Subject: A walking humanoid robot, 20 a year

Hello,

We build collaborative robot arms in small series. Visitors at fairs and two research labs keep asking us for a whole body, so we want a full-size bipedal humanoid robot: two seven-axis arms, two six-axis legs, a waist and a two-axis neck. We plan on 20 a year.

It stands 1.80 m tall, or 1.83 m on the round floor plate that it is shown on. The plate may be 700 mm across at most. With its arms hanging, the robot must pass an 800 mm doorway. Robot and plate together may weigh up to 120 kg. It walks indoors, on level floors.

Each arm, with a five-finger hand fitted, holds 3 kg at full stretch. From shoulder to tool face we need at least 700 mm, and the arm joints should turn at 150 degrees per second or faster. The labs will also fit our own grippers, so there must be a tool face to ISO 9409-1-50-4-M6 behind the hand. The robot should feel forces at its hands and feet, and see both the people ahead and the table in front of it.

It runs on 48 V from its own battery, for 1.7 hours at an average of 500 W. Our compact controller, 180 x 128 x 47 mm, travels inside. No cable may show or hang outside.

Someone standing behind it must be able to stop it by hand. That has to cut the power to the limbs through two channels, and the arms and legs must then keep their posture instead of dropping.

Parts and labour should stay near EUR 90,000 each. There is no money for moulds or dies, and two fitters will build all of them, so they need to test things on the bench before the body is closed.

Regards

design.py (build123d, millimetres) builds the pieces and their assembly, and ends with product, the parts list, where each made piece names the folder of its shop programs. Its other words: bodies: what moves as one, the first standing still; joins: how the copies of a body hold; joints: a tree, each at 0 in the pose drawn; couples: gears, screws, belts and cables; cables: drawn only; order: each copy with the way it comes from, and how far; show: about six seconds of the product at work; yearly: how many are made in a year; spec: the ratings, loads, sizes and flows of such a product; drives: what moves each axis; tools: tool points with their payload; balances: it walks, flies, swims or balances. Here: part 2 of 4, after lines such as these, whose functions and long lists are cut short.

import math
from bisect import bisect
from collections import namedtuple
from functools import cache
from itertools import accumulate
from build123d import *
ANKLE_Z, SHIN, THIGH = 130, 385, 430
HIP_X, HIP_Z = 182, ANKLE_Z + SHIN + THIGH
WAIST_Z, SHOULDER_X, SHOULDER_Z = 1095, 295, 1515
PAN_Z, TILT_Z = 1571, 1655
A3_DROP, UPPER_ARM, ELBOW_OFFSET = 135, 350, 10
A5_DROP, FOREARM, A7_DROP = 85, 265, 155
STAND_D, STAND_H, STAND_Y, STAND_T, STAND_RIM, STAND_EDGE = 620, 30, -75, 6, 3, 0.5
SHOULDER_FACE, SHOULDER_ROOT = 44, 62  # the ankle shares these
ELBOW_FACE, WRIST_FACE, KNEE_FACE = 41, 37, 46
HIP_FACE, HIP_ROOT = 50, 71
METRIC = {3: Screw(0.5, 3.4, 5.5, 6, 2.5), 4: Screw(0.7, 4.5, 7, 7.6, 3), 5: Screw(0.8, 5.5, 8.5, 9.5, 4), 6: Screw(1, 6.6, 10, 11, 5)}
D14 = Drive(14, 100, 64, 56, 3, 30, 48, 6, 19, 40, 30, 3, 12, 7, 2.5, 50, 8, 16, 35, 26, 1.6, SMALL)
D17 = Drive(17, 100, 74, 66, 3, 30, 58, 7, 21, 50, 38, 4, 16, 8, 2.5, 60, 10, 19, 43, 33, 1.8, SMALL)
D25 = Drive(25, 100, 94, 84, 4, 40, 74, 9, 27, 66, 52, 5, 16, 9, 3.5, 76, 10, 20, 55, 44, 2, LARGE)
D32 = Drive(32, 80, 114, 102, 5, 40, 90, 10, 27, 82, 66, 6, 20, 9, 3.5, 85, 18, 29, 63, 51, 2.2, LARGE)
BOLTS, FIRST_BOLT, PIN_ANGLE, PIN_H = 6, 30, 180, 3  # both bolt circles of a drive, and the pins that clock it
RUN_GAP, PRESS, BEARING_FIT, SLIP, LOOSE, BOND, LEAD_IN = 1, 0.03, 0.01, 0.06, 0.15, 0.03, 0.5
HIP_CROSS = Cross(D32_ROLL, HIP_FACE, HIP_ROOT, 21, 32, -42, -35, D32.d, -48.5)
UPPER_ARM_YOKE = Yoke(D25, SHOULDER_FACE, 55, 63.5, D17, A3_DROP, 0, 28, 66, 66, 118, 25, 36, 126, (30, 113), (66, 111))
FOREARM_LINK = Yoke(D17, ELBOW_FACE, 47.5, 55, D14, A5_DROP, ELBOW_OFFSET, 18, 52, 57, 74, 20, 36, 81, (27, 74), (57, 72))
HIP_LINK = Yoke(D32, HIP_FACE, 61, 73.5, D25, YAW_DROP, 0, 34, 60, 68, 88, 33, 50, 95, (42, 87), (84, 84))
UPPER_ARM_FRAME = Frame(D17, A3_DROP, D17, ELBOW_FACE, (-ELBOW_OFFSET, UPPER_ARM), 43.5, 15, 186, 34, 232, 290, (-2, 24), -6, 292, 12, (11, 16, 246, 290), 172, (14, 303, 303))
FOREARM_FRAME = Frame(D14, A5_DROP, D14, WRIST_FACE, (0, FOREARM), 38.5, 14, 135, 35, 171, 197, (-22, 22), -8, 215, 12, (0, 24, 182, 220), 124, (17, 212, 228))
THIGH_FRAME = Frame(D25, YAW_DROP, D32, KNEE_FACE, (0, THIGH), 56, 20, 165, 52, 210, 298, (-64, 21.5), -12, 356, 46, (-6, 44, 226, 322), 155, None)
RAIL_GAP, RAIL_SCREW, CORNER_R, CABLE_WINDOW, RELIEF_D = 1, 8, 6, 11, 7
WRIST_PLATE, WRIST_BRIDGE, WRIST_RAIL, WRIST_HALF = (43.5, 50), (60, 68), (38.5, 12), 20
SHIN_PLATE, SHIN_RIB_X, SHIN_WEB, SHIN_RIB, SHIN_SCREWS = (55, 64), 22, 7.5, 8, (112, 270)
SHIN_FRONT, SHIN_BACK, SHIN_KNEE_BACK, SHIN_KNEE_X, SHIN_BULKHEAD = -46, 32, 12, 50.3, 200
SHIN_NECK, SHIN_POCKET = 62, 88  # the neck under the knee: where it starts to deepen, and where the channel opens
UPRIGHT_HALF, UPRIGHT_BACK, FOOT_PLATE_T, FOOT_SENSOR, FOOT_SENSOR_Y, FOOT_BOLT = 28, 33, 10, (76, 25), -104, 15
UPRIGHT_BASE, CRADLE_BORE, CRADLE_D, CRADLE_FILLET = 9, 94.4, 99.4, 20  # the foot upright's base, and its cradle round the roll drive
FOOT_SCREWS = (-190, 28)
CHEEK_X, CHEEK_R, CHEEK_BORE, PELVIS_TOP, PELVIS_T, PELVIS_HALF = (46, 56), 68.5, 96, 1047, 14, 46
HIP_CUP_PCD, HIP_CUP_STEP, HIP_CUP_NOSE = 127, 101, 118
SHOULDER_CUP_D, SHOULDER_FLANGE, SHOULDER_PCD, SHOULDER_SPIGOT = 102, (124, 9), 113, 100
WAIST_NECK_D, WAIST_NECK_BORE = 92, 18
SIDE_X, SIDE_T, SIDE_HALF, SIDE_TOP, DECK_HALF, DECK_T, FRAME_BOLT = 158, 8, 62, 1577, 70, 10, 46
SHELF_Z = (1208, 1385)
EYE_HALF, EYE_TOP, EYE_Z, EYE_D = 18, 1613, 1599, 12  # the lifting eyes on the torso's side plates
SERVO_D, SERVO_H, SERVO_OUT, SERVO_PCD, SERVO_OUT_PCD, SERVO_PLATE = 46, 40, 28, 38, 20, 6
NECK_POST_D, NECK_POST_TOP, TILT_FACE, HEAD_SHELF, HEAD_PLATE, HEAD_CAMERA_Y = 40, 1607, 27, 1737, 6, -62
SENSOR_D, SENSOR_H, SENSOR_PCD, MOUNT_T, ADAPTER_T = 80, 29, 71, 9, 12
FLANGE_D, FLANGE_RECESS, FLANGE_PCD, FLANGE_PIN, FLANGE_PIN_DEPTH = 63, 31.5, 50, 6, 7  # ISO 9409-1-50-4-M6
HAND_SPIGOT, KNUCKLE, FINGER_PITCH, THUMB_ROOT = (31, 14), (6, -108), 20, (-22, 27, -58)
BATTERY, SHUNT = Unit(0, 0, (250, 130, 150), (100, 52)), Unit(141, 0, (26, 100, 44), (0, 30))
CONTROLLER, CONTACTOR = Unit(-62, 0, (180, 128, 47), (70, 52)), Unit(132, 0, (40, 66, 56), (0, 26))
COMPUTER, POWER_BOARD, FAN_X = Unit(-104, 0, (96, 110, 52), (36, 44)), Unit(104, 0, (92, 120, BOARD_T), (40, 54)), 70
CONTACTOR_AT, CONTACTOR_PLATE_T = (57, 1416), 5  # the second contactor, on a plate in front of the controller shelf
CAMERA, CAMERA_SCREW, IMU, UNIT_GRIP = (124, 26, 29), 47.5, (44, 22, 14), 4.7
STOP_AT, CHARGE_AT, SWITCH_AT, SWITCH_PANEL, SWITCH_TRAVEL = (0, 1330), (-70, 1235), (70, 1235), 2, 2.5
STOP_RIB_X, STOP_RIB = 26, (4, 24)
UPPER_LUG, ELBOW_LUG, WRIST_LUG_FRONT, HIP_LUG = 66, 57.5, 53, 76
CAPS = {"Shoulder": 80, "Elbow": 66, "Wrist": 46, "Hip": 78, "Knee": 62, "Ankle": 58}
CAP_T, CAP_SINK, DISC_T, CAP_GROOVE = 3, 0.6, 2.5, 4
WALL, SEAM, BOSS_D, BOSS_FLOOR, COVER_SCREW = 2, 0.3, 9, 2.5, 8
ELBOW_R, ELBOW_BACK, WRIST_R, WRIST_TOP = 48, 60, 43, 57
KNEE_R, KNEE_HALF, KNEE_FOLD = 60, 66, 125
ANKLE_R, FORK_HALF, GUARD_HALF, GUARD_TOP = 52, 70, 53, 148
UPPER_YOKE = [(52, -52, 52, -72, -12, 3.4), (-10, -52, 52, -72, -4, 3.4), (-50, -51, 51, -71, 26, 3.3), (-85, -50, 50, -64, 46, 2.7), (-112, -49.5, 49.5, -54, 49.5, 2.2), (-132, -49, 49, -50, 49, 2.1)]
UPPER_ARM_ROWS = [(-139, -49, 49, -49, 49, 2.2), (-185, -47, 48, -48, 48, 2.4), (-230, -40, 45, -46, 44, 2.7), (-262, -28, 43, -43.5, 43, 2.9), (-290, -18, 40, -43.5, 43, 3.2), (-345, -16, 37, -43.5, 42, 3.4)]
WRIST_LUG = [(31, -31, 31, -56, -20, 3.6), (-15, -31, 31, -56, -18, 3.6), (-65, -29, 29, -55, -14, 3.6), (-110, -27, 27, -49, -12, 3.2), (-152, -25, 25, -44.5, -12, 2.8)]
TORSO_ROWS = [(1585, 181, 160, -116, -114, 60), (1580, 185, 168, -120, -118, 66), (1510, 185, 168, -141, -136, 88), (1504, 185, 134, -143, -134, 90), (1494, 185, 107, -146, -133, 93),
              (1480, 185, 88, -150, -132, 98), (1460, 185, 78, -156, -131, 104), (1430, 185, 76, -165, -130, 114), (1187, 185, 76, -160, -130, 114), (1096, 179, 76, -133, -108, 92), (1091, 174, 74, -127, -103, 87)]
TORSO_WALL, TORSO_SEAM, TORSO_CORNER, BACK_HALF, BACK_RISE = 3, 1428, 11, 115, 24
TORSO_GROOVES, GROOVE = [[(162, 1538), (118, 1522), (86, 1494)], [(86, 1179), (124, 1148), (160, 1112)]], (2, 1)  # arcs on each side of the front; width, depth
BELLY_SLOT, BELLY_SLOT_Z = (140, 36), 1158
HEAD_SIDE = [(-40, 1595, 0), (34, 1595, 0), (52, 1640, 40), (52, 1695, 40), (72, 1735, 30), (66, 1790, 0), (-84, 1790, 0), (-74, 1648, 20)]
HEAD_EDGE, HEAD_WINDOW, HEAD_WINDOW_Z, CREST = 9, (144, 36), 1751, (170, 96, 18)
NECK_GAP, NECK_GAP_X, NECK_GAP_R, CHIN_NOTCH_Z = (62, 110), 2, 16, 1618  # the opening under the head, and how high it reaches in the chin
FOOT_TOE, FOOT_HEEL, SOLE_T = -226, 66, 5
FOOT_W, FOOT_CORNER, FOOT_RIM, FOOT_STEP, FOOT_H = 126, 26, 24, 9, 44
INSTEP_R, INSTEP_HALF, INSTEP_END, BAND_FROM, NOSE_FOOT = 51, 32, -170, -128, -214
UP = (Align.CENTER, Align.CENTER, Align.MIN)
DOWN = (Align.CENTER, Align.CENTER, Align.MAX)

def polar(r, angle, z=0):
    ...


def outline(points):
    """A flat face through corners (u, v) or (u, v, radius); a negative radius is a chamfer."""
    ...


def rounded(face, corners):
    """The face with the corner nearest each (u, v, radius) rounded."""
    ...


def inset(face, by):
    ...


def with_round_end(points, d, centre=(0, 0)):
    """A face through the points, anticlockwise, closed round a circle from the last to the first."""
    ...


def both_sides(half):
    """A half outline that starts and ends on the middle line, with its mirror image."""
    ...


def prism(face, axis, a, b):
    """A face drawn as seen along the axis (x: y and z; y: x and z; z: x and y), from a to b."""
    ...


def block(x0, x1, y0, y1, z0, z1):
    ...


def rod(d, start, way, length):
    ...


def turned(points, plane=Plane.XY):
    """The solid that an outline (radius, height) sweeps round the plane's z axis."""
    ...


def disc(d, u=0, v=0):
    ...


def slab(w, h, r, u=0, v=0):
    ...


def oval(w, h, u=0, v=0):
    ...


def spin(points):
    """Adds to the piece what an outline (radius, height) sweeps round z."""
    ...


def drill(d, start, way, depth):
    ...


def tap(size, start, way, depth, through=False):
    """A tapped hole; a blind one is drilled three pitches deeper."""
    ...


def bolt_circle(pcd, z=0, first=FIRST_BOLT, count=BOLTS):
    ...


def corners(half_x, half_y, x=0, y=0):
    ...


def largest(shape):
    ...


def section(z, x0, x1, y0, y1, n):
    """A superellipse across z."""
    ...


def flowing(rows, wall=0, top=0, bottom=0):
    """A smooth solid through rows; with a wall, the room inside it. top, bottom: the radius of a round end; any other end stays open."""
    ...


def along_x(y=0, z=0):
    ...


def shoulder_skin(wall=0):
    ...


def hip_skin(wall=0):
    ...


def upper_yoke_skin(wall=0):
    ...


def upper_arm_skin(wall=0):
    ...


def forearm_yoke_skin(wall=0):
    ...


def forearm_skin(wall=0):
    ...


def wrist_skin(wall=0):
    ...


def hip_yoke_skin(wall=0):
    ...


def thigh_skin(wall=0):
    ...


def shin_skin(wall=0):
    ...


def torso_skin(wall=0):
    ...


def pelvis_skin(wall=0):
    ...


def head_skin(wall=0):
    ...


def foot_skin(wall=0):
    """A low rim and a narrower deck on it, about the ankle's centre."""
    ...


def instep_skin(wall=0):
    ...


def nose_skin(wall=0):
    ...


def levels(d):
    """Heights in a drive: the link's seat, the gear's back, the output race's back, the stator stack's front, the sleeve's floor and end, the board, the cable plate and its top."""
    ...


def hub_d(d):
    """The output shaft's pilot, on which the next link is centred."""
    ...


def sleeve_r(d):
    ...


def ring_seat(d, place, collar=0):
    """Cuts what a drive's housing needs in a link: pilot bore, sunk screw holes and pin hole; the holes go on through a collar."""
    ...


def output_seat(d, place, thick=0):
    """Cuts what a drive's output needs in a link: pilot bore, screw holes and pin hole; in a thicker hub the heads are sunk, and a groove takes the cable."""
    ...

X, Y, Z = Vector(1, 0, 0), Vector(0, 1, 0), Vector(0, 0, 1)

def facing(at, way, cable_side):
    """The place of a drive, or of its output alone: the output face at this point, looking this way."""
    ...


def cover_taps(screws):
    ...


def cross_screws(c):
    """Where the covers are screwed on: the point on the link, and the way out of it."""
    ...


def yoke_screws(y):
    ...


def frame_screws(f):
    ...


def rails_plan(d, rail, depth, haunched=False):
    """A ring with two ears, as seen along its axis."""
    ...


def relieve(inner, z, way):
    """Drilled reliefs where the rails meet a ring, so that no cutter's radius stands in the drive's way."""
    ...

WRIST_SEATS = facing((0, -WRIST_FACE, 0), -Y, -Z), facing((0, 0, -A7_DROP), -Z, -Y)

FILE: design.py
WRIST_SCREWS = [((i * WRIST_RAIL[0], j * 6.5, z), i * X, WRIST_RAIL[0] - D14.d / 2 - RAIL_GAP) for j in (-1, 1) for i in (-1, 1) for z in (-82, -134)]


def make_wrist_frame():
    (inner, outer), (top, under), (rail, depth), ring = WRIST_PLATE, WRIST_BRIDGE, WRIST_RAIL, -A7_DROP + RUN_GAP
    lug = with_round_end([(-WRIST_HALF, -top), (-WRIST_HALF, -under), (WRIST_HALF, -under), (WRIST_HALF, -top)], D14.out_d)
    bridge = outline(both_sides([(0, -outer), (WRIST_HALF, -outer), (WRIST_HALF, -34, 12), (rail, -depth), (rail, depth), (0, depth)]))
    with BuildPart() as frame:
        add(prism(lug, "y", -outer, -inner))
        add(rod(D14.out_d - 1, (0, -WRIST_FACE, 0), -Y, inner - WRIST_FACE))
        add(prism(bridge, "z", -under, -top))
        gap = D14.d / 2 + RAIL_GAP
        add(prism(outline([(-rail, ring), (-gap, ring), (-gap, -under, CORNER_R), (gap, -under, CORNER_R), (gap, ring), (rail, ring), (rail, -top), (-rail, -top)]), "y", -depth, depth))
        add(prism(rails_plan(D14, rail, depth), "z", ring, ring + D14.ring))
        relieve(gap, ring + D14.ring, 1)
        output_seat(D14, WRIST_SEATS[0], outer - WRIST_FACE)
        ring_seat(D14, WRIST_SEATS[1])
        add(prism(oval(CABLE_WINDOW, 68, 0, -56), "y", -outer, -30), mode=Mode.SUBTRACT)
        cover_taps(WRIST_SCREWS)
    return frame.part


SHIN_SEATS = facing((KNEE_FACE, 0, 0), X, -Z), facing((SHOULDER_FACE, 0, -SHIN), X, Z)
SHIN_TAPS = [((SHIN_PLATE[1], side * 13, -z), X, SHIN_WEB if z < SHIN_BULKHEAD else SHIN_PLATE[1] - SHIN_PLATE[0]) for side in (-1, 1) for z in SHIN_SCREWS]


def shin_side():
    """The shin link from the knee to the calf's end, as seen from the side."""
    return with_round_end([(SHIN_FRONT, -40, 40), (SHIN_FRONT, -300), (SHIN_BACK, -300), (SHIN_BACK, -130, 40), (SHIN_KNEE_BACK, -66, 20)], D32.out_d)


def make_shin_link():
    """A channel beside the calf, with a hub at each end."""
    inner, outer = SHIN_PLATE
    lower = with_round_end([(SHIN_BACK, -300), (SHIN_FRONT, -300)], D25.out_d, (0, -SHIN))
    depth = outline([(outer, 99), (SHIN_KNEE_X, 99), (SHIN_KNEE_X, -SHIN_NECK, 12), (SHIN_RIB_X, -104, 12), (SHIN_RIB_X, -250, 12), (inner, -292, CORNER_R), (inner, -499), (outer, -499)])
    pocket = outline([(SHIN_FRONT + SHIN_RIB, -SHIN_POCKET, 7.5), (SHIN_KNEE_BACK - 3, -SHIN_POCKET, 7.5), (SHIN_BACK - SHIN_RIB, -132, 20), (SHIN_BACK - SHIN_RIB, -286, 7.5), (SHIN_FRONT + SHIN_RIB, -286, 7.5)])
    with BuildPart() as link:
        add(prism(shin_side() + lower, "x", 0, outer))
        add(prism(depth, "y", -99, 99), mode=Mode.INTERSECT)
        add(prism(pocket, "x", 0, outer - SHIN_WEB), mode=Mode.SUBTRACT)
        add(rod(D32.out_d - 2, (KNEE_FACE, 0, 0), X, SHIN_KNEE_X - KNEE_FACE))
        add(rod(D25.out_d - 2, (SHOULDER_FACE, 0, -SHIN), X, inner - SHOULDER_FACE))
        output_seat(D32, SHIN_SEATS[0], outer - KNEE_FACE)
        output_seat(D25, SHIN_SEATS[1], outer - SHOULDER_FACE)
        for width, length, z in ((CABLE_WINDOW, 56, -72), (36, 120, -205), (CABLE_WINDOW, 82, -309)):
            add(prism(oval(width, length, 0, z), "x", 0, outer), mode=Mode.SUBTRACT)
        cover_taps(SHIN_TAPS)
    return link.part


FOOT_SEAT = facing((0, -SHOULDER_ROOT, 0), Y, -Z)
FOOT_PLATE_Z = SOLE_T + FOOT_PLATE_T - ANKLE_Z
UPRIGHT_Z = FOOT_PLATE_Z + FOOT_SENSOR[1]
INSTEP_SCREWS = [((side * UPRIGHT_HALF, -SHOULDER_ROOT - 10, -66), side * X) for side in (-1, 1)]
FOOT_TAPS = [((0, y, FOOT_PLATE_Z), Z, FOOT_PLATE_T) for y in FOOT_SCREWS]


def upright_front(gap=0):
    """The foot upright as seen from the toe, with a gap round its ring."""
    crotch = -math.sqrt((CRADLE_D / 2 + gap) ** 2 - UPRIGHT_HALF ** 2)
    return rounded(disc(CRADLE_D + 2 * gap) + slab(2 * UPRIGHT_HALF, -UPRIGHT_Z, 0, 0, UPRIGHT_Z / 2), [(side * UPRIGHT_HALF, crotch, CRADLE_FILLET) for side in (-1, 1)])


def make_foot_upright():
    """A ring on a pedestal. A cradle under the drive stiffens the ring up to its middle screws."""
    face, toe, base = -SHOULDER_ROOT - RUN_GAP, FOOT_SENSOR_Y - FOOT_BOLT - 9, UPRIGHT_Z + UPRIGHT_BASE
    seat, back = face - D25.ring, face - UPRIGHT_BACK
    side = outline([(face, 99), (seat, 99), (seat, 0), (back, 0), (back, base), (toe, base), (toe, UPRIGHT_Z), (face, UPRIGHT_Z)])
    with BuildPart() as upright:
        add(prism(upright_front(), "y", -199, 0))
        add(prism(side, "x", -99, 99), mode=Mode.INTERSECT)
        drill(CRADLE_BORE, (0, seat, 0), -Y, seat - back)
        ring_seat(D25, FOOT_SEAT)
        for x, y in corners(FOOT_BOLT, FOOT_BOLT, 0, FOOT_SENSOR_Y):
            drill(METRIC[5].hole, (x, y, UPRIGHT_Z), Z, UPRIGHT_BASE)
            drill(METRIC[5].bore, (x, y, base), Z, -base)
        drill(9, (0, FOOT_SENSOR_Y, UPRIGHT_Z), Z, UPRIGHT_BASE)  # the sensor's lead
        cover_taps(INSTEP_SCREWS)
    return upright.part


def foot_plan(back):
    return slab(FOOT_W - 2 * back, FOOT_HEEL - FOOT_TOE - 2 * back, FOOT_CORNER - back, 0, (FOOT_HEEL + FOOT_TOE) / 2)


def make_foot_plate():
    floor = FOOT_PLATE_Z - FOOT_PLATE_T
    with BuildPart() as plate:
        add(prism(foot_plan(WALL + 0.5), "z", floor, FOOT_PLATE_Z))
        for side in (-1, 1):
            for y, length in ((-180, 56), (-2, 100)):
                add(prism(slab(38, length, 10, side * 29, y), "z", floor + 3, FOOT_PLATE_Z), mode=Mode.SUBTRACT)
        for x, y in corners(21, 21, 0, FOOT_SENSOR_Y):
            drill(METRIC[5].hole, (x, y, floor), Z, FOOT_PLATE_T)
            drill(METRIC[5].bore, (x, y, floor), Z, 5.3)
        cover_taps(FOOT_TAPS)
    return plate.part


def make_sole():
    with BuildPart() as sole:
        extrude(foot_plan(0), SOLE_T)
    return sole.part


WAIST_SEAT = facing((0, 0, WAIST_Z), -Z, X)
PELVIS_SCREWS = [((i * CHEEK_X[1], j * 24, PELVIS_TOP - 22), i * X, CHEEK_X[1] - CHEEK_X[0]) for j in (-1, 1) for i in (-1, 1)]
IMU_SCREWS = [((side * 16, -PELVIS_HALF, PELVIS_TOP - PELVIS_T / 2), -Y) for side in (-1, 1)]


def make_pelvis_frame():
    """A bridge under the waist; each cheek carries a hip housing."""
    inner, outer = CHEEK_X
    cheek = with_round_end([(PELVIS_HALF, PELVIS_TOP - PELVIS_T - 6, 20), (PELVIS_HALF, PELVIS_TOP), (-PELVIS_HALF, PELVIS_TOP), (-PELVIS_HALF, PELVIS_TOP - PELVIS_T - 6, 20)], 2 * CHEEK_R, (0, HIP_Z))
    with BuildPart() as frame:
        add(prism(cheek, "x", -outer, outer))
        add(prism(outline([(-inner, 0), (inner, 0), (inner, PELVIS_TOP - PELVIS_T, 8), (-inner, PELVIS_TOP - PELVIS_T, 8)]), "y", -99, 99), mode=Mode.SUBTRACT)
        for side in (-1, 1):
            place = facing((side * outer, 0, HIP_Z), side * X, Z)
            add(turned([(0, 0), ((D32.d + 1 - LOOSE) / 2, 0), ((D32.d + 1 - LOOSE) / 2, 2), (0, 2)], Plane(place)))
            drill(CHEEK_BORE, (side * (outer + 2), 0, HIP_Z), -side * X, outer - inner + 2)
            for at in bolt_circle(HIP_CUP_PCD):
                tap(4, (place * Pos(at)).position, -side * X, outer - inner, through=True)
        pilot = hub_d(D25) / 2
        add(turned([(0, 0), (pilot + LEAD_IN, 0), (pilot, -LEAD_IN), (pilot, -PELVIS_T), (0, -PELVIS_T)], Plane.XY.offset(PELVIS_TOP)), mode=Mode.SUBTRACT)
        for at in bolt_circle(D25.out_pcd, PELVIS_TOP):
            drill(METRIC[5].hole, at, -Z, PELVIS_T)
        cover_taps(PELVIS_SCREWS + IMU_SCREWS)
    return frame.part


def make_hip_housing():
    """Drawn about the hip pitch drive."""
    face, bore = HIP_X - HIP_ROOT, D32.d / 2 + 0.5
    foot, step = CHEEK_X[1] - face, HIP_CUP_STEP - face
    with BuildPart() as housing:
        spin([(bore, foot, -LEAD_IN), (CHEEK_R, foot), (CHEEK_R, step, -1), (HIP_CUP_NOSE / 2, step), (HIP_CUP_NOSE / 2, -RUN_GAP, -1), (20, -RUN_GAP), (20, levels(D32).seat), (bore, levels(D32).seat)])
        ring_seat(D32, Location())
        with Locations(*bolt_circle(HIP_CUP_PCD, step)):
            CounterBoreHole(METRIC[4].hole / 2, METRIC[4].bore / 2, step - foot - 32.5, step - foot)
    return housing.part


def make_shoulder_housing():
    """Drawn about the shoulder pitch drive."""
    foot, bore, (flange, thick) = SIDE_X + SIDE_T - SHOULDER_X + SHOULDER_ROOT, D25.d / 2 + 0.5, SHOULDER_FLANGE
    with BuildPart() as housing:
        spin([(bore, foot - 3, -LEAD_IN), ((SHOULDER_SPIGOT - SLIP) / 2, foot - 3, -LEAD_IN), ((SHOULDER_SPIGOT - SLIP) / 2, foot), (flange / 2, foot), (flange / 2, foot + thick), (SHOULDER_CUP_D / 2, foot + thick),
              (SHOULDER_CUP_D / 2, -RUN_GAP, -1), (20, -RUN_GAP), (20, levels(D25).seat), (bore, levels(D25).seat)])
        ring_seat(D25, Location())
        with Locations(*bolt_circle(SHOULDER_PCD, foot + thick, 0)):
            Hole(METRIC[4].hole / 2, thick)
    return housing.part


def make_waist_neck():
    """Drawn on the waist drive's output."""
    height, pilot = WAIST_Z - PELVIS_TOP, hub_d(D25) / 2
    with BuildPart() as neck:
        spin([(pilot, 0, -LEAD_IN), (D25.out_d / 2, 0), (D25.out_d / 2, 6), (WAIST_NECK_D / 2, 6, -2), (WAIST_NECK_D / 2, height, -1), (pilot - SLIP / 2, height), (pilot - SLIP / 2, height + 3, -LEAD_IN),
              (WAIST_NECK_BORE / 2, height + 3), (WAIST_NECK_BORE / 2, 3), (pilot, 3)])
        for at in bolt_circle(D25.out_pcd):
            drill(METRIC[5].hole, at, Z, height)
        drill(D25.pin, polar(D25.out_pcd / 2, PIN_ANGLE), Z, PIN_H + 2)
    return neck.part


BASE_Z, TOP_Z = WAIST_Z + RUN_GAP, PAN_Z - RUN_GAP - SERVO_PLATE - 4
DECK_LEVELS = (BASE_Z + D25.ring / 2, SHELF_Z[0] + DECK_T / 2, SHELF_Z[1] + DECK_T / 2, TOP_Z + DECK_T / 2)
FRONT_TAPS, BACK_TAPS, CHEST_TAPS = (1173, 1351), (1150, 1360, 1450), [((side * 110, -24, TOP_Z + DECK_T), Z, DECK_T) for side in (-1, 1)]
MOUNT_TAPS = [((side * 30, -DECK_HALF, SHELF_Z[0] + DECK_T / 2), -Y) for side in (-1, 1)]
CONTACTOR_TAPS = [((CONTACTOR_AT[0] + side * 24, -DECK_HALF, SHELF_Z[1] + DECK_T / 2), -Y) for side in (-1, 1)]
SECOND_CONTACTOR = facing((CONTACTOR_AT[0], -DECK_HALF - CONTACTOR_PLATE_T, CONTACTOR_AT[1]), -Y, Z)


def deck(half, thick, windows):
    """A plate between the torso's sides, with tapped ends."""
    add(prism(slab(2 * SIDE_X, 2 * half, 0), "z", 0, thick))
    for x, y, w, h in windows:
        add(prism(slab(w, h, 8, x, y), "z", 0, thick), mode=Mode.SUBTRACT)
    for x, y in corners(SIDE_X, FRAME_BOLT):
        tap(4, (x, y, thick / 2), (-x, 0, 0), 10)


def unit_holes(unit, thick):
    for x, y in corners(*unit.screws, unit.x, unit.y):
        drill(METRIC[4].hole, (x, y, 0), Z, thick)
        drill(METRIC[4].bore, (x, y, 0), Z, thick - UNIT_GRIP)


def make_torso_base():
    with BuildPart() as base:
        deck(DECK_HALF, D25.ring, [(side * 104, 0, 60, 60) for side in (-1, 1)])
        ring_seat(D25, Pos(0, 0, -BASE_Z) * WAIST_SEAT)
        unit_holes(COMPUTER, D25.ring)
        for x, y in corners(*POWER_BOARD.screws, POWER_BOARD.x):
            tap(3, (x, y, D25.ring), -Z, D25.ring, through=True)
    return base.part


def make_battery_shelf():
    with BuildPart() as shelf:
        deck(DECK_HALF, DECK_T, [(x, 0, 76, 84) for x in (-86, 0, 86)])
        unit_holes(BATTERY, DECK_T)
        unit_holes(SHUNT, DECK_T)
        cover_taps([((x, y, DECK_T / 2), way) for (x, y, _), way in MOUNT_TAPS])
    return shelf.part


def make_controller_shelf():
    with BuildPart() as shelf:
        deck(DECK_HALF, DECK_T, [(x, 0, 72, 84) for x in (-104, -18)])
        drill(FAN_BORE, (FAN_X, 0, 0), Z, DECK_T)
        unit_holes(CONTROLLER, DECK_T)
        unit_holes(CONTACTOR, DECK_T)
        cover_taps([((x, y, DECK_T / 2), way) for (x, y, _), way in CONTACTOR_TAPS])
        for x, y in corners(FAN_P / 2, FAN_P / 2, FAN_X):
            tap(4, (x, y, DECK_T), -Z, DECK_T, through=True)
    return shelf.part


def make_contactor_plate():
    """Stands on the controller shelf's front edge and holds the second contactor."""
    (x, z), reach = CONTACTOR_AT, CONTACTOR.size[1] / 2
    with BuildPart() as plate:
        add(block(x - reach, x + reach, -DECK_HALF - CONTACTOR_PLATE_T, -DECK_HALF, SHELF_Z[1], z + CONTACTOR.size[0] / 2))
        for side in (-1, 1):
            drill(METRIC[4].hole, (x + side * CONTACTOR.screws[1], -DECK_HALF, z), -Y, CONTACTOR_PLATE_T)
        for at, way in CONTACTOR_TAPS:
            drill(METRIC[3].hole, at, way, BOSS_FLOOR)
            drill(6.4, Vector(at) + way * BOSS_FLOOR, way, CONTACTOR_PLATE_T)
    return plate.part


def servo_seat(place, thick):
    """Cuts what a neck servo's case needs in a plate; the place is its output face."""
    cuts = [rod(SERVO_OUT + 2, (0, 0, -RUN_GAP), -Z, thick)]
    for at in bolt_circle(SERVO_PCD, -RUN_GAP, 45, 4):
        cuts += [rod(METRIC[3].hole, at, -Z, thick), rod(METRIC[3].bore, at, -Z, 3.3)]
    add([place * cut for cut in cuts], mode=Mode.SUBTRACT)


def make_torso_top():
    with BuildPart() as top:
        deck(SIDE_HALF - 6, DECK_T, [(side * 68, 0, 56, 76) for side in (-1, 1)])
        servo_seat(Pos(0, 0, DECK_T + RUN_GAP), DECK_T)
        drill(SERVO_D + 2, (0, 0, 0), Z, DECK_T - SERVO_PLATE)
        cover_taps([((x, y, DECK_T), way, thick) for (x, y, _), way, thick in CHEST_TAPS])
    return top.part


def make_torso_side():
    """Drawn as the left one; the right is the same plate, moved over."""
    with BuildPart() as side:
        eye = [(EYE_HALF, SIDE_TOP, 4), (EYE_HALF, EYE_TOP, 12), (-EYE_HALF, EYE_TOP, 12), (-EYE_HALF, SIDE_TOP, 4)]
        add(prism(outline([(-SIDE_HALF, BASE_Z), (SIDE_HALF, BASE_Z), (SIDE_HALF, SIDE_TOP, 8), *eye, (-SIDE_HALF, SIDE_TOP, 8)]), "x", 0, SIDE_T))
        drill(EYE_D, (0, 0, EYE_Z), X, SIDE_T)
        for z, height in ((1138, 46), (1280, 104), (1426, 36)):
            add(prism(slab(84, height, 14, 0, z), "x", 0, SIDE_T), mode=Mode.SUBTRACT)
        seat = SHOULDER_SPIGOT / 2
        add(turned([(0, 0), (seat + LEAD_IN, 0), (seat, LEAD_IN), (seat, SIDE_T - LEAD_IN), (seat + LEAD_IN, SIDE_T), (0, SIDE_T)], along_x(0, SHOULDER_Z)), mode=Mode.SUBTRACT)
        for y, z, _ in bolt_circle(SHOULDER_PCD, 0, 0):
            tap(4, (0, y, SHOULDER_Z + z), X, SIDE_T, through=True)
        for z in DECK_LEVELS:
            for y in (-FRAME_BOLT, FRAME_BOLT):
                drill(METRIC[4].hole, (0, y, z), X, SIDE_T)
        for z in FRONT_TAPS:
            tap(3, (0, -10, z), X, SIDE_T, through=True)
        cover_taps([((SIDE_T / 2, SIDE_HALF, z), Y) for z in BACK_TAPS])
    return side.part


TILT_SEAT = facing((TILT_FACE, 0, TILT_Z), X, Z)
HEAD_TAPS = [((x, y, HEAD_SHELF), Z, HEAD_PLATE) for x, y in corners(CREST[0] / 2 + 9, 18)]  # beside the crest
SHELF_BOLTS = [(TILT_FACE + HEAD_PLATE / 2, y, HEAD_SHELF) for y in (-18, 0, 18)]
HAND_SCREWS = [(polar(HAND_SPIGOT[0] / 2, angle, ADAPTER_T + HAND_SPIGOT[1] / 2), Vector(polar(1, angle))) for angle in range(0, 360, 90)]


def make_neck_post():
    with BuildPart() as post:
        spin([(5, 0), (SERVO_OUT / 2, 0), (SERVO_OUT / 2, 2), (NECK_POST_D / 2, 2, -1), (NECK_POST_D / 2, NECK_POST_TOP - PAN_Z, -1), (5, NECK_POST_TOP - PAN_Z)])
        for at in bolt_circle(SERVO_OUT_PCD, 0, 45, 4):
            drill(METRIC[3].hole, at, Z, NECK_POST_TOP - PAN_Z)
    return post.part


def make_neck_bracket():
    inner, outer = TILT_FACE - RUN_GAP - SERVO_PLATE, TILT_FACE - RUN_GAP
    with BuildPart() as bracket:
        add(prism(with_round_end([(outer, -16), (outer, 16)], 32), "z", NECK_POST_TOP, NECK_POST_TOP + 8))
        add(prism(with_round_end([(-16, NECK_POST_TOP + 8), (-16, NECK_POST_TOP), (16, NECK_POST_TOP), (16, NECK_POST_TOP + 8)], SERVO_D + 2, (0, TILT_Z)), "x", inner, outer))
        servo_seat(TILT_SEAT, SERVO_PLATE)
        drill(10, (0, 0, NECK_POST_TOP), Z, 8)
        for at in bolt_circle(SERVO_OUT_PCD, NECK_POST_TOP, 45, 4):
            drill(METRIC[3].hole, at, Z, 8)
    return bracket.part


def make_head_bracket():
    """Rises from the tilt servo to the head's shelf."""
    under = HEAD_SHELF - HEAD_PLATE
    with BuildPart() as bracket:
        add(prism(with_round_end([(26, under), (-26, under)], 32, (0, TILT_Z)), "x", TILT_FACE, TILT_FACE + HEAD_PLATE))
        add(prism(oval(18, 36, 0, under - 34), "x", TILT_FACE, TILT_FACE + HEAD_PLATE), mode=Mode.SUBTRACT)
        drill(10, (TILT_FACE, 0, TILT_Z), X, HEAD_PLATE)
        for at in bolt_circle(SERVO_OUT_PCD, 0, 45, 4):
            drill(METRIC[3].hole, (TILT_SEAT * Pos(at)).position, X, HEAD_PLATE)
        for x, y, _ in SHELF_BOLTS:
            tap(3, (x, y, under), -Z, 7.5)
    return bracket.part


def make_head_shelf():
    """Carries the camera and the head's shells."""
    under, half, front = HEAD_SHELF - HEAD_PLATE, CREST[0] / 2 + 16, HEAD_CAMERA_Y - 9
    with BuildPart() as shelf:
        add(prism(outline(both_sides([(0, front), (CAMERA[0] / 2, front, 12), (half, -26, 12), (half, 26, 6), (0, 26)])), "z", under, HEAD_SHELF))
        add(prism(slab(72, 60, 10, -18, -16), "z", under, HEAD_SHELF), mode=Mode.SUBTRACT)
        for at in SHELF_BOLTS:
            drill(METRIC[3].hole, at, -Z, HEAD_PLATE)
        for side in (-1, 1):
            drill(METRIC[4].hole, (side * CAMERA_SCREW, HEAD_CAMERA_Y, under), Z, HEAD_PLATE)
        cover_taps(HEAD_TAPS)
    return shelf.part


def make_sensor_mount():
    """The pale band at the wrist, drawn on the last drive's output."""
    rim = MOUNT_T + SENSOR_H
    with BuildPart() as mount:
        spin([(8, 0), (WRIST_R, 0, -LEAD_IN), (WRIST_R, rim - 4), (WRIST_R - 1.5, rim), (SENSOR_D / 2 + 0.1, rim, -0.3), (SENSOR_D / 2 + 0.1, MOUNT_T), (D14.out_d / 2, MOUNT_T), (D14.out_d / 2, D14.disc), (8, D14.disc)])
        output_seat(D14, Location())
        for at in bolt_circle(SENSOR_PCD, 0, 0, 4):
            tap(4, at, Z, MOUNT_T, through=True)
    return mount.part


def make_hand_adapter():
    """Fits the sensor's flange to ISO 9409-1-50-4-M6; the hand's wrist slips over its spigot."""
    spigot, end, bore = (HAND_SPIGOT[0] - SLIP) / 2, ADAPTER_T + HAND_SPIGOT[1], 6
    with BuildPart() as adapter:
        spin([(bore, -3), ((FLANGE_RECESS - SLIP) / 2, -3, -LEAD_IN), ((FLANGE_RECESS - SLIP) / 2, 0), (FLANGE_D / 2 + 1.5, 0), (FLANGE_D / 2 + 1.5, ADAPTER_T, -1), (spigot, ADAPTER_T), (spigot, end, -LEAD_IN), (bore, end)])
        with Locations(*bolt_circle(FLANGE_PCD, ADAPTER_T, 45, 4)):
            CounterBoreHole(METRIC[6].hole / 2, METRIC[6].bore / 2, 6.3, ADAPTER_T)
        drill(FLANGE_PIN + 0.1, polar(FLANGE_PCD / 2, 90), Z, ADAPTER_T)
        for at, way in HAND_SCREWS:
            tap(3, at, -way, spigot - bore + 1, through=True)
    return adapter.part


def make_dowel(d, length):
    with BuildPart() as pin:
        spin([(0, 0), (d / 2, 0, -d / 10), (d / 2, length, -d / 10), (0, length)])
    return pin.part


def make_stand_plate():
    with BuildPart() as plate:
        Cylinder(STAND_D / 2, STAND_T, align=UP)
        chamfer(plate.edges().filter_by(GeomType.CIRCLE), STAND_EDGE)
    return plate.part


def make_stand_rim():
    with BuildPart() as rim:
        Cylinder(STAND_D / 2 - 1, STAND_H - STAND_T, align=UP)
        Hole(STAND_D / 2 - 1 - STAND_RIM)
    return rim.part


# ---------------------------------------------------------------- printed covers

def shell(skin, screws, holes=(), pads=(), wall=WALL):
    """A skin made hollow, with a boss and a sunk hole at each screw; pads stay solid, and holes are cut last."""
    bosses = [rod(BOSS_D, at, way, 150) for at, way, *_ in screws]
    sinks = [turned([(0, -1), (METRIC[3].hole / 2, -1), (METRIC[3].hole / 2, BOSS_FLOOR), (3.2, BOSS_FLOOR), (3.2, 150), (0, 150)], Plane(at, z_dir=way)) for at, way, *_ in screws]
    hollow = skin().cut(skin(wall).cut(*bosses, *pads))
    return hollow.cut(*sinks, *holes)


def half(whole, front, parting=((0, 2000), (0, -2000)), post=None):
    """What lies before or behind the parting, a line of (y, z) from the top down. post: a screw whose boss reaches from the rear half across the parting."""
    way = -1 if front else 1
    line = [(y + way * SEAM / 2, z + way * SEAM / 2) for y, z in parting]
    region = prism(outline([*line, (way * 300, line[-1][1]), (way * 300, line[0][1])]), "x", -300, 300)
    with BuildPart() as cover:
        add(largest(whole & (region.fuse(rod(BOSS_D + 1, Vector(post[0]) - Y, Y, 20)) if post and not front else region)))
    return cover.part


def hub_hole(d, at, way, length):
    return rod(d.out_d, at, way, length)


def cap_seat(name, front):
    return rod(CAPS[name] + 0.4, (0, -front + CAP_SINK, 0), -Y, 5)


@cache
def cross_shell(c):
    """Each half has one screw, and across from it a rib that bears on the drive."""
    ribs = [prism(slab(90, 180, 0, 55) - disc(d + 2 * SEAM), "y", y, y + WALL) for d, y in ((c.drive.d, -20), (2 * sleeve_r(c.drive), 12))]
    return shell(hip_skin if c is HIP_CROSS else shoulder_skin, cross_screws(c), [hub_hole(c.drive, (0, -c.face, 0), -Y, 20)], ribs)


def make_cross_cover(c, front):
    return half(cross_shell(c), front)


YOKE_SKINS = {UPPER_ARM_YOKE: (upper_yoke_skin, "Shoulder", UPPER_LUG), FOREARM_LINK: (forearm_yoke_skin, "Elbow", ELBOW_LUG), HIP_LINK: (hip_yoke_skin, "Hip", HIP_LUG)}


@cache
def yoke_shell(y):
    skin, cap, front = YOKE_SKINS[y]
    relief = [block(-y.half - 0.5, y.half + 0.5, -y.inner - 0.5, -y.back - 6, -y.waist - 18, -y.waist + 2)] if y is HIP_LINK else []  # the yoke's gusset
    under = outline([(-99, -y.drop), (-y.front - RUN_GAP, -y.drop), (-y.front - RUN_GAP, -y.knee - WALL), (-y.outer, -y.parting[0]), (-99, -y.parting[0])])
    chin = [prism(under, "x", -99, 99)] if y is HIP_LINK else []  # solid where the skin draws in under the yoke
    return shell(skin, yoke_screws(y), [hub_hole(y.upper, (0, -y.inner, 0), Y, 20), cap_seat(cap, front), *relief], chin)


def make_yoke_cover(y, front):
    lug, foot = -y.inner - 3, -y.side_screw[0] - BOSS_D / 2 - 1
    return half(yoke_shell(y), front, [(lug, 99), (lug, -y.parting[0]), (foot, -y.parting[1]), (foot, -199)])


THIGH_TURN = Rot(0, 0, 90)  # the thigh's frame stands with its knee drive's output toward +x
THIGH_SCREWS = [((THIGH_TURN * Pos(at)).position, way.rotate(Axis.Z, 90)) for at, way in frame_screws(THIGH_FRAME)]


@cache
def upper_arm_shell():
    return shell(upper_arm_skin, frame_screws(UPPER_ARM_FRAME), [hub_hole(D17, (-ELBOW_OFFSET, -ELBOW_FACE, -UPPER_ARM), -Y, 20)])


@cache
def forearm_shell():
    return shell(forearm_skin, frame_screws(FOREARM_FRAME), [rod(D14.out_d + 1, (0, -WRIST_FACE, -FOREARM), -Y, 20)])


@cache
def wrist_shell():
    foot = prism(disc(4 * WRIST_R) - disc(2 * (WRIST_R - WALL)), "z", -A7_DROP, WRIST_LUG[-1][0] + 2 * WALL)  # solid where the lug runs out on the drum
    return shell(wrist_skin, WRIST_SCREWS, [rod(D14.out_d + 1, (0, -WRIST_PLATE[0], 0), Y, 20), cap_seat("Wrist", WRIST_LUG_FRONT)], [foot])


@cache
def thigh_shell():
    return shell(thigh_skin, THIGH_SCREWS, [hub_hole(D32, (KNEE_FACE, 0, -THIGH), X, 20)])


@cache
def shin_shell():
    """The screws lie on one side only, so a bulkhead bears on the link."""
    link = slab(180, SHIN_BACK - SHIN_FRONT + 2 * SEAM, 0, SHIN_RIB_X - SEAM + 90, (SHIN_BACK + SHIN_FRONT) / 2)
    bulkhead = prism(slab(198, 198, 0) - link, "z", -SHIN_BULKHEAD, WALL - SHIN_BULKHEAD)
    neck = prism(inset(shin_side(), -0.5) & disc(2 * KNEE_R + 10), "x", SHIN_KNEE_X - WALL, SHIN_PLATE[1] + SEAM)  # the link fills the cheek's inner wall
    return shell(shin_skin, SHIN_TAPS, [neck, hub_hole(D32, (KNEE_FACE, 0, 0), X, 40), hub_hole(D25, (SHIN_PLATE[0], 0, -SHIN), -X, 20)], [bulkhead])


def make_upper_arm_cover(front):
    return half(upper_arm_shell(), front, post=frame_screws(UPPER_ARM_FRAME)[-1])


def make_forearm_cover(front):
    return half(forearm_shell(), front, post=frame_screws(FOREARM_FRAME)[-1])


def make_wrist_cover(front):
    lug, roof = -WRIST_PLATE[0] - 3, 0.4 - WRIST_BRIDGE[0]
    return half(wrist_shell(), front, [(lug, 99), (lug, roof), (0, roof), (0, -199)])


def make_thigh_cover(front):
    return half(thigh_shell(), front)


def make_shin_cover(front):
    return half(shin_shell(), front)


def make_cap(name):
    with BuildPart() as cap:
        spin([(0, 0), (CAPS[name] / 2, 0), (CAPS[name] / 2, CAP_T, 2), (0, CAP_T)])
    return cap.part


def make_joint_disc(name, radius):
    """Closes the side of a knee or an ankle; the cap lies in its well."""
    well = CAPS[name] / 2 + CAP_GROOVE
    with BuildPart() as plate:
        spin([(0, 0), (radius - 3, 0), (radius - 3, DISC_T, 1.5), (well, DISC_T), (well, 1), (0, 1)])
    return plate.part

def make_seam_ring():
    """Half of the red ring at the upper arm's twist seam; each cover half carries one on its rim."""
    with BuildPart() as ring:
        outer = Face(section(0, *UPPER_ARM_ROWS[0][1:]))
        extrude(outer, UPPER_YOKE[-1][0] - UPPER_ARM_ROWS[0][0] - 1, dir=(0, 0, 1))
        Hole(UPPER_ARM_FRAME.rail + 3.5)
        split(bisect_by=Plane.XZ.offset(SEAM / 2))
    return ring.part


GUARD_LEAN = math.degrees(math.atan2(11, GUARD_TOP - 80))


def make_ankle_guard():
    """The glossy apron in the shin's recess; z = 0 is its upper edge."""
    with BuildPart() as guard:
        add(prism(outline([(0, 0), (-6, 0, 4), (-6, -10, 4), (-2.5, -14), (-2.5, -58), (0, -58)]), "x", 0.5 - GUARD_HALF, GUARD_HALF - 0.5))
    return guard.part


def make_foot_shell():
    well = prism(slab(2 * UPRIGHT_HALF + 2, 70, 0, 0, -SHOULDER_ROOT - 34), "z", -99, 0)
    with BuildPart() as cover:
        add(shell(foot_skin, FOOT_TAPS, [well]))
    return cover.part


def make_instep_cover():
    relief = prism(upright_front(SEAM), "y", -SHOULDER_ROOT, -SHOULDER_ROOT - UPRIGHT_BACK - 2 * RUN_GAP)  # the upright's ring and cradle
    with BuildPart() as cover:
        add(shell(instep_skin, INSTEP_SCREWS, [relief]))
    return cover.part


def make_instep_band():
    with BuildPart() as band:
        add(prism((disc(2 * INSTEP_R + 3) - disc(2 * INSTEP_R + 0.1)) & slab(200, 60, 0, 0, 38), "y", INSTEP_END + 2, BAND_FROM))
    return band.part


def make_instep_nose():
    """Its spigot is bonded in the instep cover."""
    with BuildPart() as nose:
        add(nose_skin().cut(nose_skin(WALL + 2)))
        add(prism((disc(2 * (INSTEP_R - WALL - 0.1)) - disc(2 * (INSTEP_R - WALL - 2))) & slab(200, 80, 0, 0, 10), "y", INSTEP_END - 2, INSTEP_END + 4))
    return nose.part


@cache
def pelvis_shell():
    return shell(pelvis_skin, PELVIS_SCREWS, [rod(2 * CHEEK_R + 1.5, (-99, 0, HIP_Z), X, 198), rod(WAIST_NECK_D + 1.5, (0, 0, PELVIS_TOP), Z, 20)])


def make_pelvis_cover(front):
    return half(pelvis_shell(), front)


def slope_at(rows, z):
    """The place of a window on a front that runs between two (y, z); its own z looks out."""
    (y0, z0), (y1, z1) = rows
    return Plane((0, y0 + (y1 - y0) * (z - z0) / (z1 - z0), z), x_dir=X, z_dir=(0, -abs(z1 - z0), (y1 - y0) * math.copysign(1, z1 - z0))).location


BELLY_PANE = slope_at([(r[3], r[0]) for r in TORSO_ROWS[-3:-1]], BELLY_SLOT_Z)
HEAD_PANE = slope_at([p[:2] for p in HEAD_SIDE[-2:]], HEAD_WINDOW_Z)
PANE_T, PANE_SINK = 2, 4
BACK_Y = TORSO_ROWS[-3][5] + BACK_RISE
TORSO_SCREWS = {
    "Belly": [((side * (SIDE_X + SIDE_T), -10, z), side * X) for side in (-1, 1) for z in FRONT_TAPS],
    "Back": [((side * (SIDE_X + SIDE_T / 2), SIDE_HALF, z), Y) for side in (-1, 1) for z in BACK_TAPS[:2]],
    "Chest": CHEST_TAPS,
    "Upper back": [((side * (SIDE_X + SIDE_T / 2), SIDE_HALF, BACK_TAPS[2]), Y) for side in (-1, 1)]}


def window(place, size):
    """The pad behind a window, and the cuts for its pane."""
    w, h = size
    return place * prism(oval(w + 6, h + 6), "z", -PANE_SINK - 2, 0), [place * prism(oval(w, h), "z", -PANE_SINK, 9), place * prism(oval(w - 6, h - 6), "z", -12, 0)]


@cache
def torso_shell():
    pad, cuts = window(BELLY_PANE, BELLY_SLOT)
    cuts += [rod(SHOULDER_CUP_D + 1.5, (-199, 0, SHOULDER_Z), X, 398), rod(WAIST_NECK_D + 6, (0, 0, WAIST_Z), -Z, 9), rod(NECK_POST_D + 4, (0, 0, PAN_Z), Z, 30)]
    cuts += [rod(d, (x, BACK_Y - 9, z), Y, 12) for d, (x, z) in ((22.3, STOP_AT), (16.3, CHARGE_AT), (16.3, SWITCH_AT))]  # stop button, charging socket and main switch
    (thick, deep), low, high, foot = STOP_RIB, SHELF_Z[0], SHELF_Z[1] + DECK_T, DECK_HALF + SEAM
    arch = outline([(foot, low), (199, low), (199, high), (foot, high), (foot, high - DECK_T), (BACK_Y - deep, high - 3 * DECK_T, 10), (BACK_Y - deep, low + 3 * DECK_T, 10), (foot, low + DECK_T)])
    ribs = [prism(arch, "x", side * STOP_RIB_X - thick / 2, side * STOP_RIB_X + thick / 2) for side in (-1, 1)]  # they lead a blow on the stop button into the shelves
    cuts += [prism(oval(70, 5, side * 55, z + 11 * k), "y", 80, 150) for side in (-1, 1) for z in (1118, 1466) for k in range(5)]  # vents
    cuts += [block(x - RUN_GAP, x + SIDE_T + RUN_GAP, -EYE_HALF - RUN_GAP, EYE_HALF + RUN_GAP, SIDE_TOP, EYE_TOP) for x in (SIDE_X, -SIDE_X - SIDE_T)]  # the lifting eyes pass here
    arcs = [Wire([Edge.make_three_point_arc(*((side * x, z) for x, z in arc))]) for side in (-1, 1) for arc in TORSO_GROOVES]
    cuts += [prism(Face(arc.offset_2d(GROOVE[0] / 2)), "y", -199, -99).cut(torso_skin(GROOVE[1])) for arc in arcs]
    return shell(torso_skin, [s for group in TORSO_SCREWS.values() for s in group], cuts, [pad, *ribs], TORSO_WALL)


def make_torso_cover(front, upper):
    low, high = (TORSO_SEAM + SEAM / 2, 2000) if upper else (0, TORSO_SEAM - SEAM / 2)
    return half(torso_shell() & block(-300, 300, -300, 300, low, high), front)


@cache
def head_shell():
    pad, cuts = window(HEAD_PANE, HEAD_WINDOW)
    (width, length), chin = NECK_GAP, slope_at([HEAD_SIDE[0][:2], HEAD_SIDE[-1][:2]], CHIN_NOTCH_Z)
    neck = prism(slab(width, length, 20, NECK_GAP_X), "z", 1590, 1636) & block(-99, 99, HEAD_SIDE[0][0] + 10, 99, 1590, 1636)
    notch = chin * prism(slab(width, width, NECK_GAP_R, NECK_GAP_X, -width / 2), "z", -30, 9)  # cut square to the chin, which would meet the neck post as the head nods
    return shell(head_skin, HEAD_TAPS, [*cuts, neck, notch], [pad])


def make_head_cover(front):
    return half(head_shell(), front)


def make_crest():
    with BuildPart() as crest:
        with BuildSketch():
            RectangleRounded(*CREST[:2], 24)
        with BuildSketch(Plane.XY.offset(CREST[2])):
            RectangleRounded(CREST[0] - 16, CREST[1] - 16, 16)
        loft()
        fillet(crest.edges().group_by(Axis.Z)[-1], 5)
        add(prism(slab(CREST[0] - 24, CREST[1] - 24, 12), "z", 0, CREST[2] - 2.5), mode=Mode.SUBTRACT)
    return crest.part


def make_pane(size):
    with BuildPart() as pane:
        extrude(oval(size[0] - 0.6, size[1] - 0.6), PANE_T)
    return pane.part


BELLY_CAMERA = BELLY_PANE * Pos(0, 0, -PANE_SINK - 4 - CAMERA[1] / 2) * Rot(-90, 0, 0) * Pos(0, 0, -CAMERA[2] / 2)


def make_camera_mount():
    """Hangs from the battery shelf and holds the belly camera behind its window."""
    heel, top = (BELLY_CAMERA * Pos(0, 14, -3)).position, SHELF_Z[0] + DECK_T
    with BuildPart() as mount:
        add(BELLY_CAMERA * block(-CAMERA_SCREW - 8, CAMERA_SCREW + 8, -9, 20, -6, 0))
        add(block(-38, 38, -DECK_HALF - BOSS_FLOOR, -DECK_HALF, heel.Z + 20, top))
        for side in (-1, 1):
            add(prism(outline([(heel.Y, heel.Z), (heel.Y + 4, heel.Z - 3), (-DECK_HALF, heel.Z + 20), (-DECK_HALF, top), (heel.Y + 2, heel.Z + 4)]), "x", side * 17, side * 21))
            add(BELLY_CAMERA * rod(METRIC[4].hole, (side * CAMERA_SCREW, 0, 0), -Z, 6), mode=Mode.SUBTRACT)
        for at, way in MOUNT_TAPS:
            drill(METRIC[3].hole, at, way, BOSS_FLOOR)
    return mount.part


# ---------------------------------------------------------------- bought units

def make_box(unit, edge=3):
    """A closed unit with tapped holes in its floor"""
    with BuildPart() as box:
        Box(*unit.size, align=UP)
        fillet(box.edges().filter_by(Axis.Z), edge)
        for x, y in corners(*unit.screws):
            drill(4, (x, y, 0), Z, 9)
    return box.part


def make_power_board():
    with BuildPart() as board:
        Box(*POWER_BOARD.size, align=UP)
        with Locations(*corners(*POWER_BOARD.screws)):
            Hole(1.6)
    return board.part


def make_camera():
    with BuildPart() as camera:
        add(prism(slab(CAMERA[0], CAMERA[2], 9, 0, CAMERA[2] / 2), "y", -CAMERA[1] / 2, CAMERA[1] / 2))
        for x, d in ((-47, 10), (-12, 6), (12, 8), (47, 10)):
            drill(d, (x, -CAMERA[1] / 2, CAMERA[2] / 2), Y, 1.5)
        for side in (-1, 1):
            drill(4, (side * CAMERA_SCREW, 0, 0), Z, 8)
    return camera.part


def make_imu():
    with BuildPart() as imu:
        add(block(-IMU[0] / 2, IMU[0] / 2, -BOSS_FLOOR, 0, -IMU[2] / 2, IMU[2] / 2))
        add(block(-11, 11, -IMU[1], 0, -IMU[2] / 2, IMU[2] / 2))
        for (x, _, _), way in IMU_SCREWS:
            drill(METRIC[3].hole, (x, 0, 0), way, BOSS_FLOOR)
    return imu.part


def make_servo_case():
    seat = -RUN_GAP - SERVO_PLATE
    with BuildPart() as case:
        spin([(SERVO_OUT / 2 + 0.3, seat), (SERVO_D / 2, seat), (SERVO_D / 2, seat - SERVO_H, -2), (4, seat - SERVO_H), (4, seat - 6), (SERVO_OUT / 2 + 0.3, seat - 6)])
        for at in bolt_circle(SERVO_PCD, seat, 45, 4):
            drill(3, at, -Z, 11)
    return case.part


def make_servo_output():
    with BuildPart() as output:
        Cylinder(SERVO_OUT / 2, RUN_GAP + SERVO_PLATE + 5.7, align=DOWN)
        Hole(4)
        for at in bolt_circle(SERVO_OUT_PCD, 0, 45, 4):
            drill(3, at, -Z, 8)
    return output.part


def make_wrist_sensor():
    """Its face is a flange to ISO 9409-1-50-4-M6."""
    with BuildPart() as sensor:
        spin([(4, 0), (SENSOR_D / 2, 0), (SENSOR_D / 2, SENSOR_H - 2), (FLANGE_D / 2, SENSOR_H - 2), (FLANGE_D / 2, SENSOR_H), (FLANGE_RECESS / 2, SENSOR_H), (FLANGE_RECESS / 2, SENSOR_H - 5), (4, SENSOR_H - 5)])
        with Locations(*bolt_circle(SENSOR_PCD, SENSOR_H - 2, 0, 4)):
            CounterBoreHole(METRIC[4].hole / 2, METRIC[4].bore / 2, SENSOR_H - 10, SENSOR_H)
        add(rod(SENSOR_D - 34, (0, 0, 0), Z, 2), mode=Mode.SUBTRACT)
        for at in bolt_circle(FLANGE_PCD, SENSOR_H, 45, 4):
            drill(6, at, -Z, 12)
        drill(FLANGE_PIN, polar(FLANGE_PCD / 2, 90, SENSOR_H), -Z, FLANGE_PIN_DEPTH)
    return sensor.part


def make_foot_sensor():
    with BuildPart() as sensor:
        Cylinder(FOOT_SENSOR[0] / 2, FOOT_SENSOR[1], align=UP)
        chamfer(sensor.edges(), 1)
        for x, y in corners(21, 21):
            drill(5, (x, y, 0), Z, 13)
        for x, y in corners(FOOT_BOLT, FOOT_BOLT):
            drill(5, (x, y, FOOT_SENSOR[1]), -Z, 9)
    return sensor.part


def make_panel_nut(bore, across, thick, panel=0):
    with BuildPart() as nut:
        with BuildSketch(Plane.XY.offset(-panel)):
            RegularPolygon(across / 2, 6, major_radius=False)
            Circle(bore / 2, mode=Mode.SUBTRACT)
        extrude(amount=-thick)
    return nut.part


def make_switch_body():
    with BuildPart() as body:
        spin([(0, -26), (7, -26), (7, -15), (8, -15), (8, 0), (9, 0), (9, 2, -0.8), (6.1, 2), (6.1, -3.1), (0, -3.1)])
        with GridLocations(4, 0, 3, 1), Locations((0, 0, -26)):
            Box(0.5, 2.8, 7, align=DOWN)
    return body.part


def make_switch_button():
    with BuildPart() as button:
        spin([(0, -0.5), (6, -0.5), (6, 2.3, 0.25), (0, 2.3)])
    return button.part


def make_charge_socket():
    with BuildPart() as socket:
        spin([(0, -16), (8, -16), (8, 0), (9.5, 0), (9.5, 2), (8, 2), (8, 7), (6.5, 7), (6.5, -2), (0, -2)])
    return socket.part


def finger_ys():
    return [FINGER_PITCH * (k - 1.5) for k in range(4)]


def make_palm(side):
    """The hand hangs with its palm toward -x; side 1 is the left, with its thumb toward -y."""
    (x, z), (thumb_x, thumb_y, thumb_z) = KNUCKLE, THUMB_ROOT
    rows = [(0, -21, 21, -23, 23, 2.2), (-28, -19, 20, -24, 24, 2.4), (-55, -18, 22, -37, 37, 3), (-85, -12, 21, -42, 42, 3.6), (z + 10, -6, 18, -42, 42, 4)]
    with BuildPart() as palm:
        add(flowing(rows))
        for y in finger_ys():
            add(block(x - 5, x + 5, y - 2.5, y + 2.5, z, z + 12))
            add(rod(10, (x, y - 2.5, z), Y, 5))
        add(rod(12, (thumb_x - 6, -side * thumb_y - 3, thumb_z), Y, 6))
        add(block(thumb_x - 6, 0, -side * thumb_y - 3, -side * thumb_y + 3, thumb_z - 5, thumb_z + 5))
        drill(HAND_SPIGOT[0], (0, 0, 0), -Z, HAND_SPIGOT[1] + 1)
        for (x, y, _), way in HAND_SCREWS:
            drill(METRIC[3].hole, Vector(x, y, -HAND_SPIGOT[1] / 2) - way, way, 20)
            drill(6.4, Vector(x, y, -HAND_SPIGOT[1] / 2) + way * BOSS_FLOOR, way, 20)
    return palm.part


def digit(lengths, bends, width, thick, slot):
    """Phalanges that curl toward -x from a forked knuckle at the origin."""
    place = Location()
    with BuildPart() as part:
        for k, (length, bend) in enumerate(zip(lengths, bends)):
            place, a, b = place * Rot(0, bend, 0), thick - 2 * k, thick - 2 * k - 2
            bone = prism(with_round_end([(-b / 2, -length - b / 3, b / 2 - 1), (b / 2, -length - b / 3, b / 2 - 1)], a), "y", k - width / 2, width / 2 - k)
            add(place * bone.fillet(3, [e for e in bone.edges() if e.bounding_box().size.Y < 0.1]))
            place = place * Pos(0, 0, -length)
        add(rod(thick + 4, (0, -slot / 2, 0), Y, slot), mode=Mode.SUBTRACT)
        add(rod(3, (0, -width / 2, 0), Y, 1), mode=Mode.SUBTRACT)
    return part.part


def make_finger():
    return digit((42, 30, 22), (12, 30, 22), 18, 18, 5.4)


def make_thumb():
    return digit((40, 34), (52, -18), 21, 20, 6.4)


# ---------------------------------------------------------------- the fan and the stop button, to their data sheets

FAN_S = 60  # side of the square frame
FAN_T = 25  # depth of the frame
FAN_P = 50  # pitch of the four screw holes
FAN_HOLE = 4.3  # screw hole
FAN_FL = 4  # thickness of each of the two flanges
FAN_BORE = 57  # air duct's inner diameter
FAN_HUB = 31  # rotor hub's diameter
FAN_BLADES = 7  # blades
FAN_ARMS = 3  # struts that hold the motor
FAN_ARM = 3  # depth of the struts
FAN_WIRE = 1.2  # lead's outer diameter


def make_fan_frame():
    with BuildPart() as frame:
        with BuildSketch(Plane.XY, Plane.XY.offset(FAN_T - FAN_FL)):
            RectangleRounded(FAN_S, FAN_S, (FAN_S - FAN_P) * 0.42)
        extrude(amount=FAN_FL)
        with Locations((0, 0, FAN_T / 2)):
            Cylinder(FAN_S / 2 - 0.2, FAN_T)
            Cylinder(FAN_BORE / 2, FAN_T, mode=Mode.SUBTRACT)
        with Locations((0, 0, FAN_ARM / 2)):
            Cylinder(FAN_HUB / 2, FAN_ARM)  # motor's base, with the circuit board inside
        with Locations(*corners(FAN_P / 2, FAN_P / 2)):
            Cylinder(FAN_HOLE / 2 + 2, FAN_T, align=UP)  # closed corners bear the screws
        reach = (FAN_BORE + 1 - FAN_HUB) / 2 + 1
        for k in range(FAN_ARMS):
            with Locations(Location((0, 0, 0), (0, 0, 360 / FAN_ARMS * k - 90)) * Location((FAN_HUB / 2 - 1 + reach / 2, 0, FAN_ARM / 2))):
                Box(reach, 2 * FAN_WIRE + 1.4, FAN_ARM)
        with Locations(*[(x, y, FAN_T / 2) for x in (-FAN_P / 2, FAN_P / 2) for y in (-FAN_P / 2, FAN_P / 2)]):
            Cylinder(FAN_HOLE / 2, FAN_T, mode=Mode.SUBTRACT)
        with Locations((0, -FAN_HUB / 2 + 1 - FAN_S / 2, FAN_WIRE / 2)):
            Box(2 * FAN_WIRE + 0.1, FAN_S, FAN_WIRE + 0.1, mode=Mode.SUBTRACT)  # the leads' channel, out through the flange
    return frame.part


def make_fan_rotor():
    low, high = FAN_ARM + 0.4, FAN_T - 0.5
    tall, tip = high - low - 0.8, FAN_BORE / 2 - 0.012 * FAN_S - 0.1
    with BuildPart() as blade:
        for r, lean in ((FAN_HUB / 2 - 0.6, 48), (tip + 2, 28)):
            c, s = math.cos(math.radians(lean)), math.sin(math.radians(lean))
            half = tall / s / 2 * 0.94
            with BuildSketch(Plane((r, 0, (low + high) / 2), (0, c, s), (1, 0, 0))):
                with BuildLine():
                    ThreePointArc((-half, 0), (0, half * 0.14 + 0.5 + FAN_S / 150), (half, 0))
                    ThreePointArc((half, 0), (0, half * 0.14), (-half, 0))
                make_face()
        loft()
        with Locations((0, 0, (low + high) / 2)):
            Cylinder(tip, high - low, mode=Mode.INTERSECT)
    with BuildPart() as rotor:
        with Locations((0, 0, (low + high) / 2)):
            Cylinder(FAN_HUB / 2, high - low)
        fillet(rotor.edges().group_by(Axis.Z)[-1], FAN_HUB * 0.04)
        for k in range(FAN_BLADES):
            add(blade.part.rotate(Axis.Z, 360 / FAN_BLADES * k))
    return rotor.part


def make_fan_leads():
    start, end = -FAN_HUB / 2 + 0.9, -FAN_S / 2 - 12
    with BuildPart() as leads:
        with Locations(*[Location((x, (start + end) / 2, FAN_WIRE / 2), (90, 0, 0)) for x in (-FAN_WIRE / 2, FAN_WIRE / 2)]):
            Cylinder(FAN_WIRE / 2 - 0.02, start - end)
    return leads.part


EMERGENCY_STOP_D = 22  # threaded body in the hole
EMERGENCY_STOP_COLLAR = 29.5  # collar diameter
EMERGENCY_STOP_COLLAR_H = 11  # collar height
EMERGENCY_STOP_HEAD = 30  # mushroom head diameter
EMERGENCY_STOP_HEAD_H = 19  # head height
EMERGENCY_STOP_RISE = 39  # head's top above the panel
EMERGENCY_STOP_TRAVEL = 5  # travel to the latch
EMERGENCY_STOP_PANEL = 2  # panel thickness that it is drawn for
EMERGENCY_STOP_MAX_PANEL = 5  # thickest panel
EMERGENCY_STOP_NUT = 29  # fixing ring diameter
EMERGENCY_STOP_NUT_H = 6  # fixing ring height
EMERGENCY_STOP_DEEP = 47  # depth behind the panel's front
EMERGENCY_STOP_BLOCK_W = 10  # width of one contact block
EMERGENCY_STOP_BLOCK_L = 38  # length of the contact blocks
EMERGENCY_STOP_BLOCKS = 2  # contact blocks side by side
EMERGENCY_STOP_SCREW = 5.5  # head of a terminal screw, turned from behind


def make_emergency_stop_body():
    with BuildPart() as body:
        Cylinder(EMERGENCY_STOP_COLLAR / 2, EMERGENCY_STOP_COLLAR_H, align=(Align.CENTER, Align.CENTER, Align.MIN))
        fillet(body.edges().group_by(Axis.Z)[-1], 1.2)
        Cylinder(EMERGENCY_STOP_D / 2, EMERGENCY_STOP_MAX_PANEL + EMERGENCY_STOP_NUT_H + 2, rotation=(180, 0, 0), align=(Align.CENTER, Align.CENTER, Align.MIN))
        with Locations((0, 0, EMERGENCY_STOP_COLLAR_H)):
            Cylinder(0.41 * EMERGENCY_STOP_D + 0.15, 2 * EMERGENCY_STOP_TRAVEL + 2, mode=Mode.SUBTRACT)  # the head's stem slides here
    return body.part
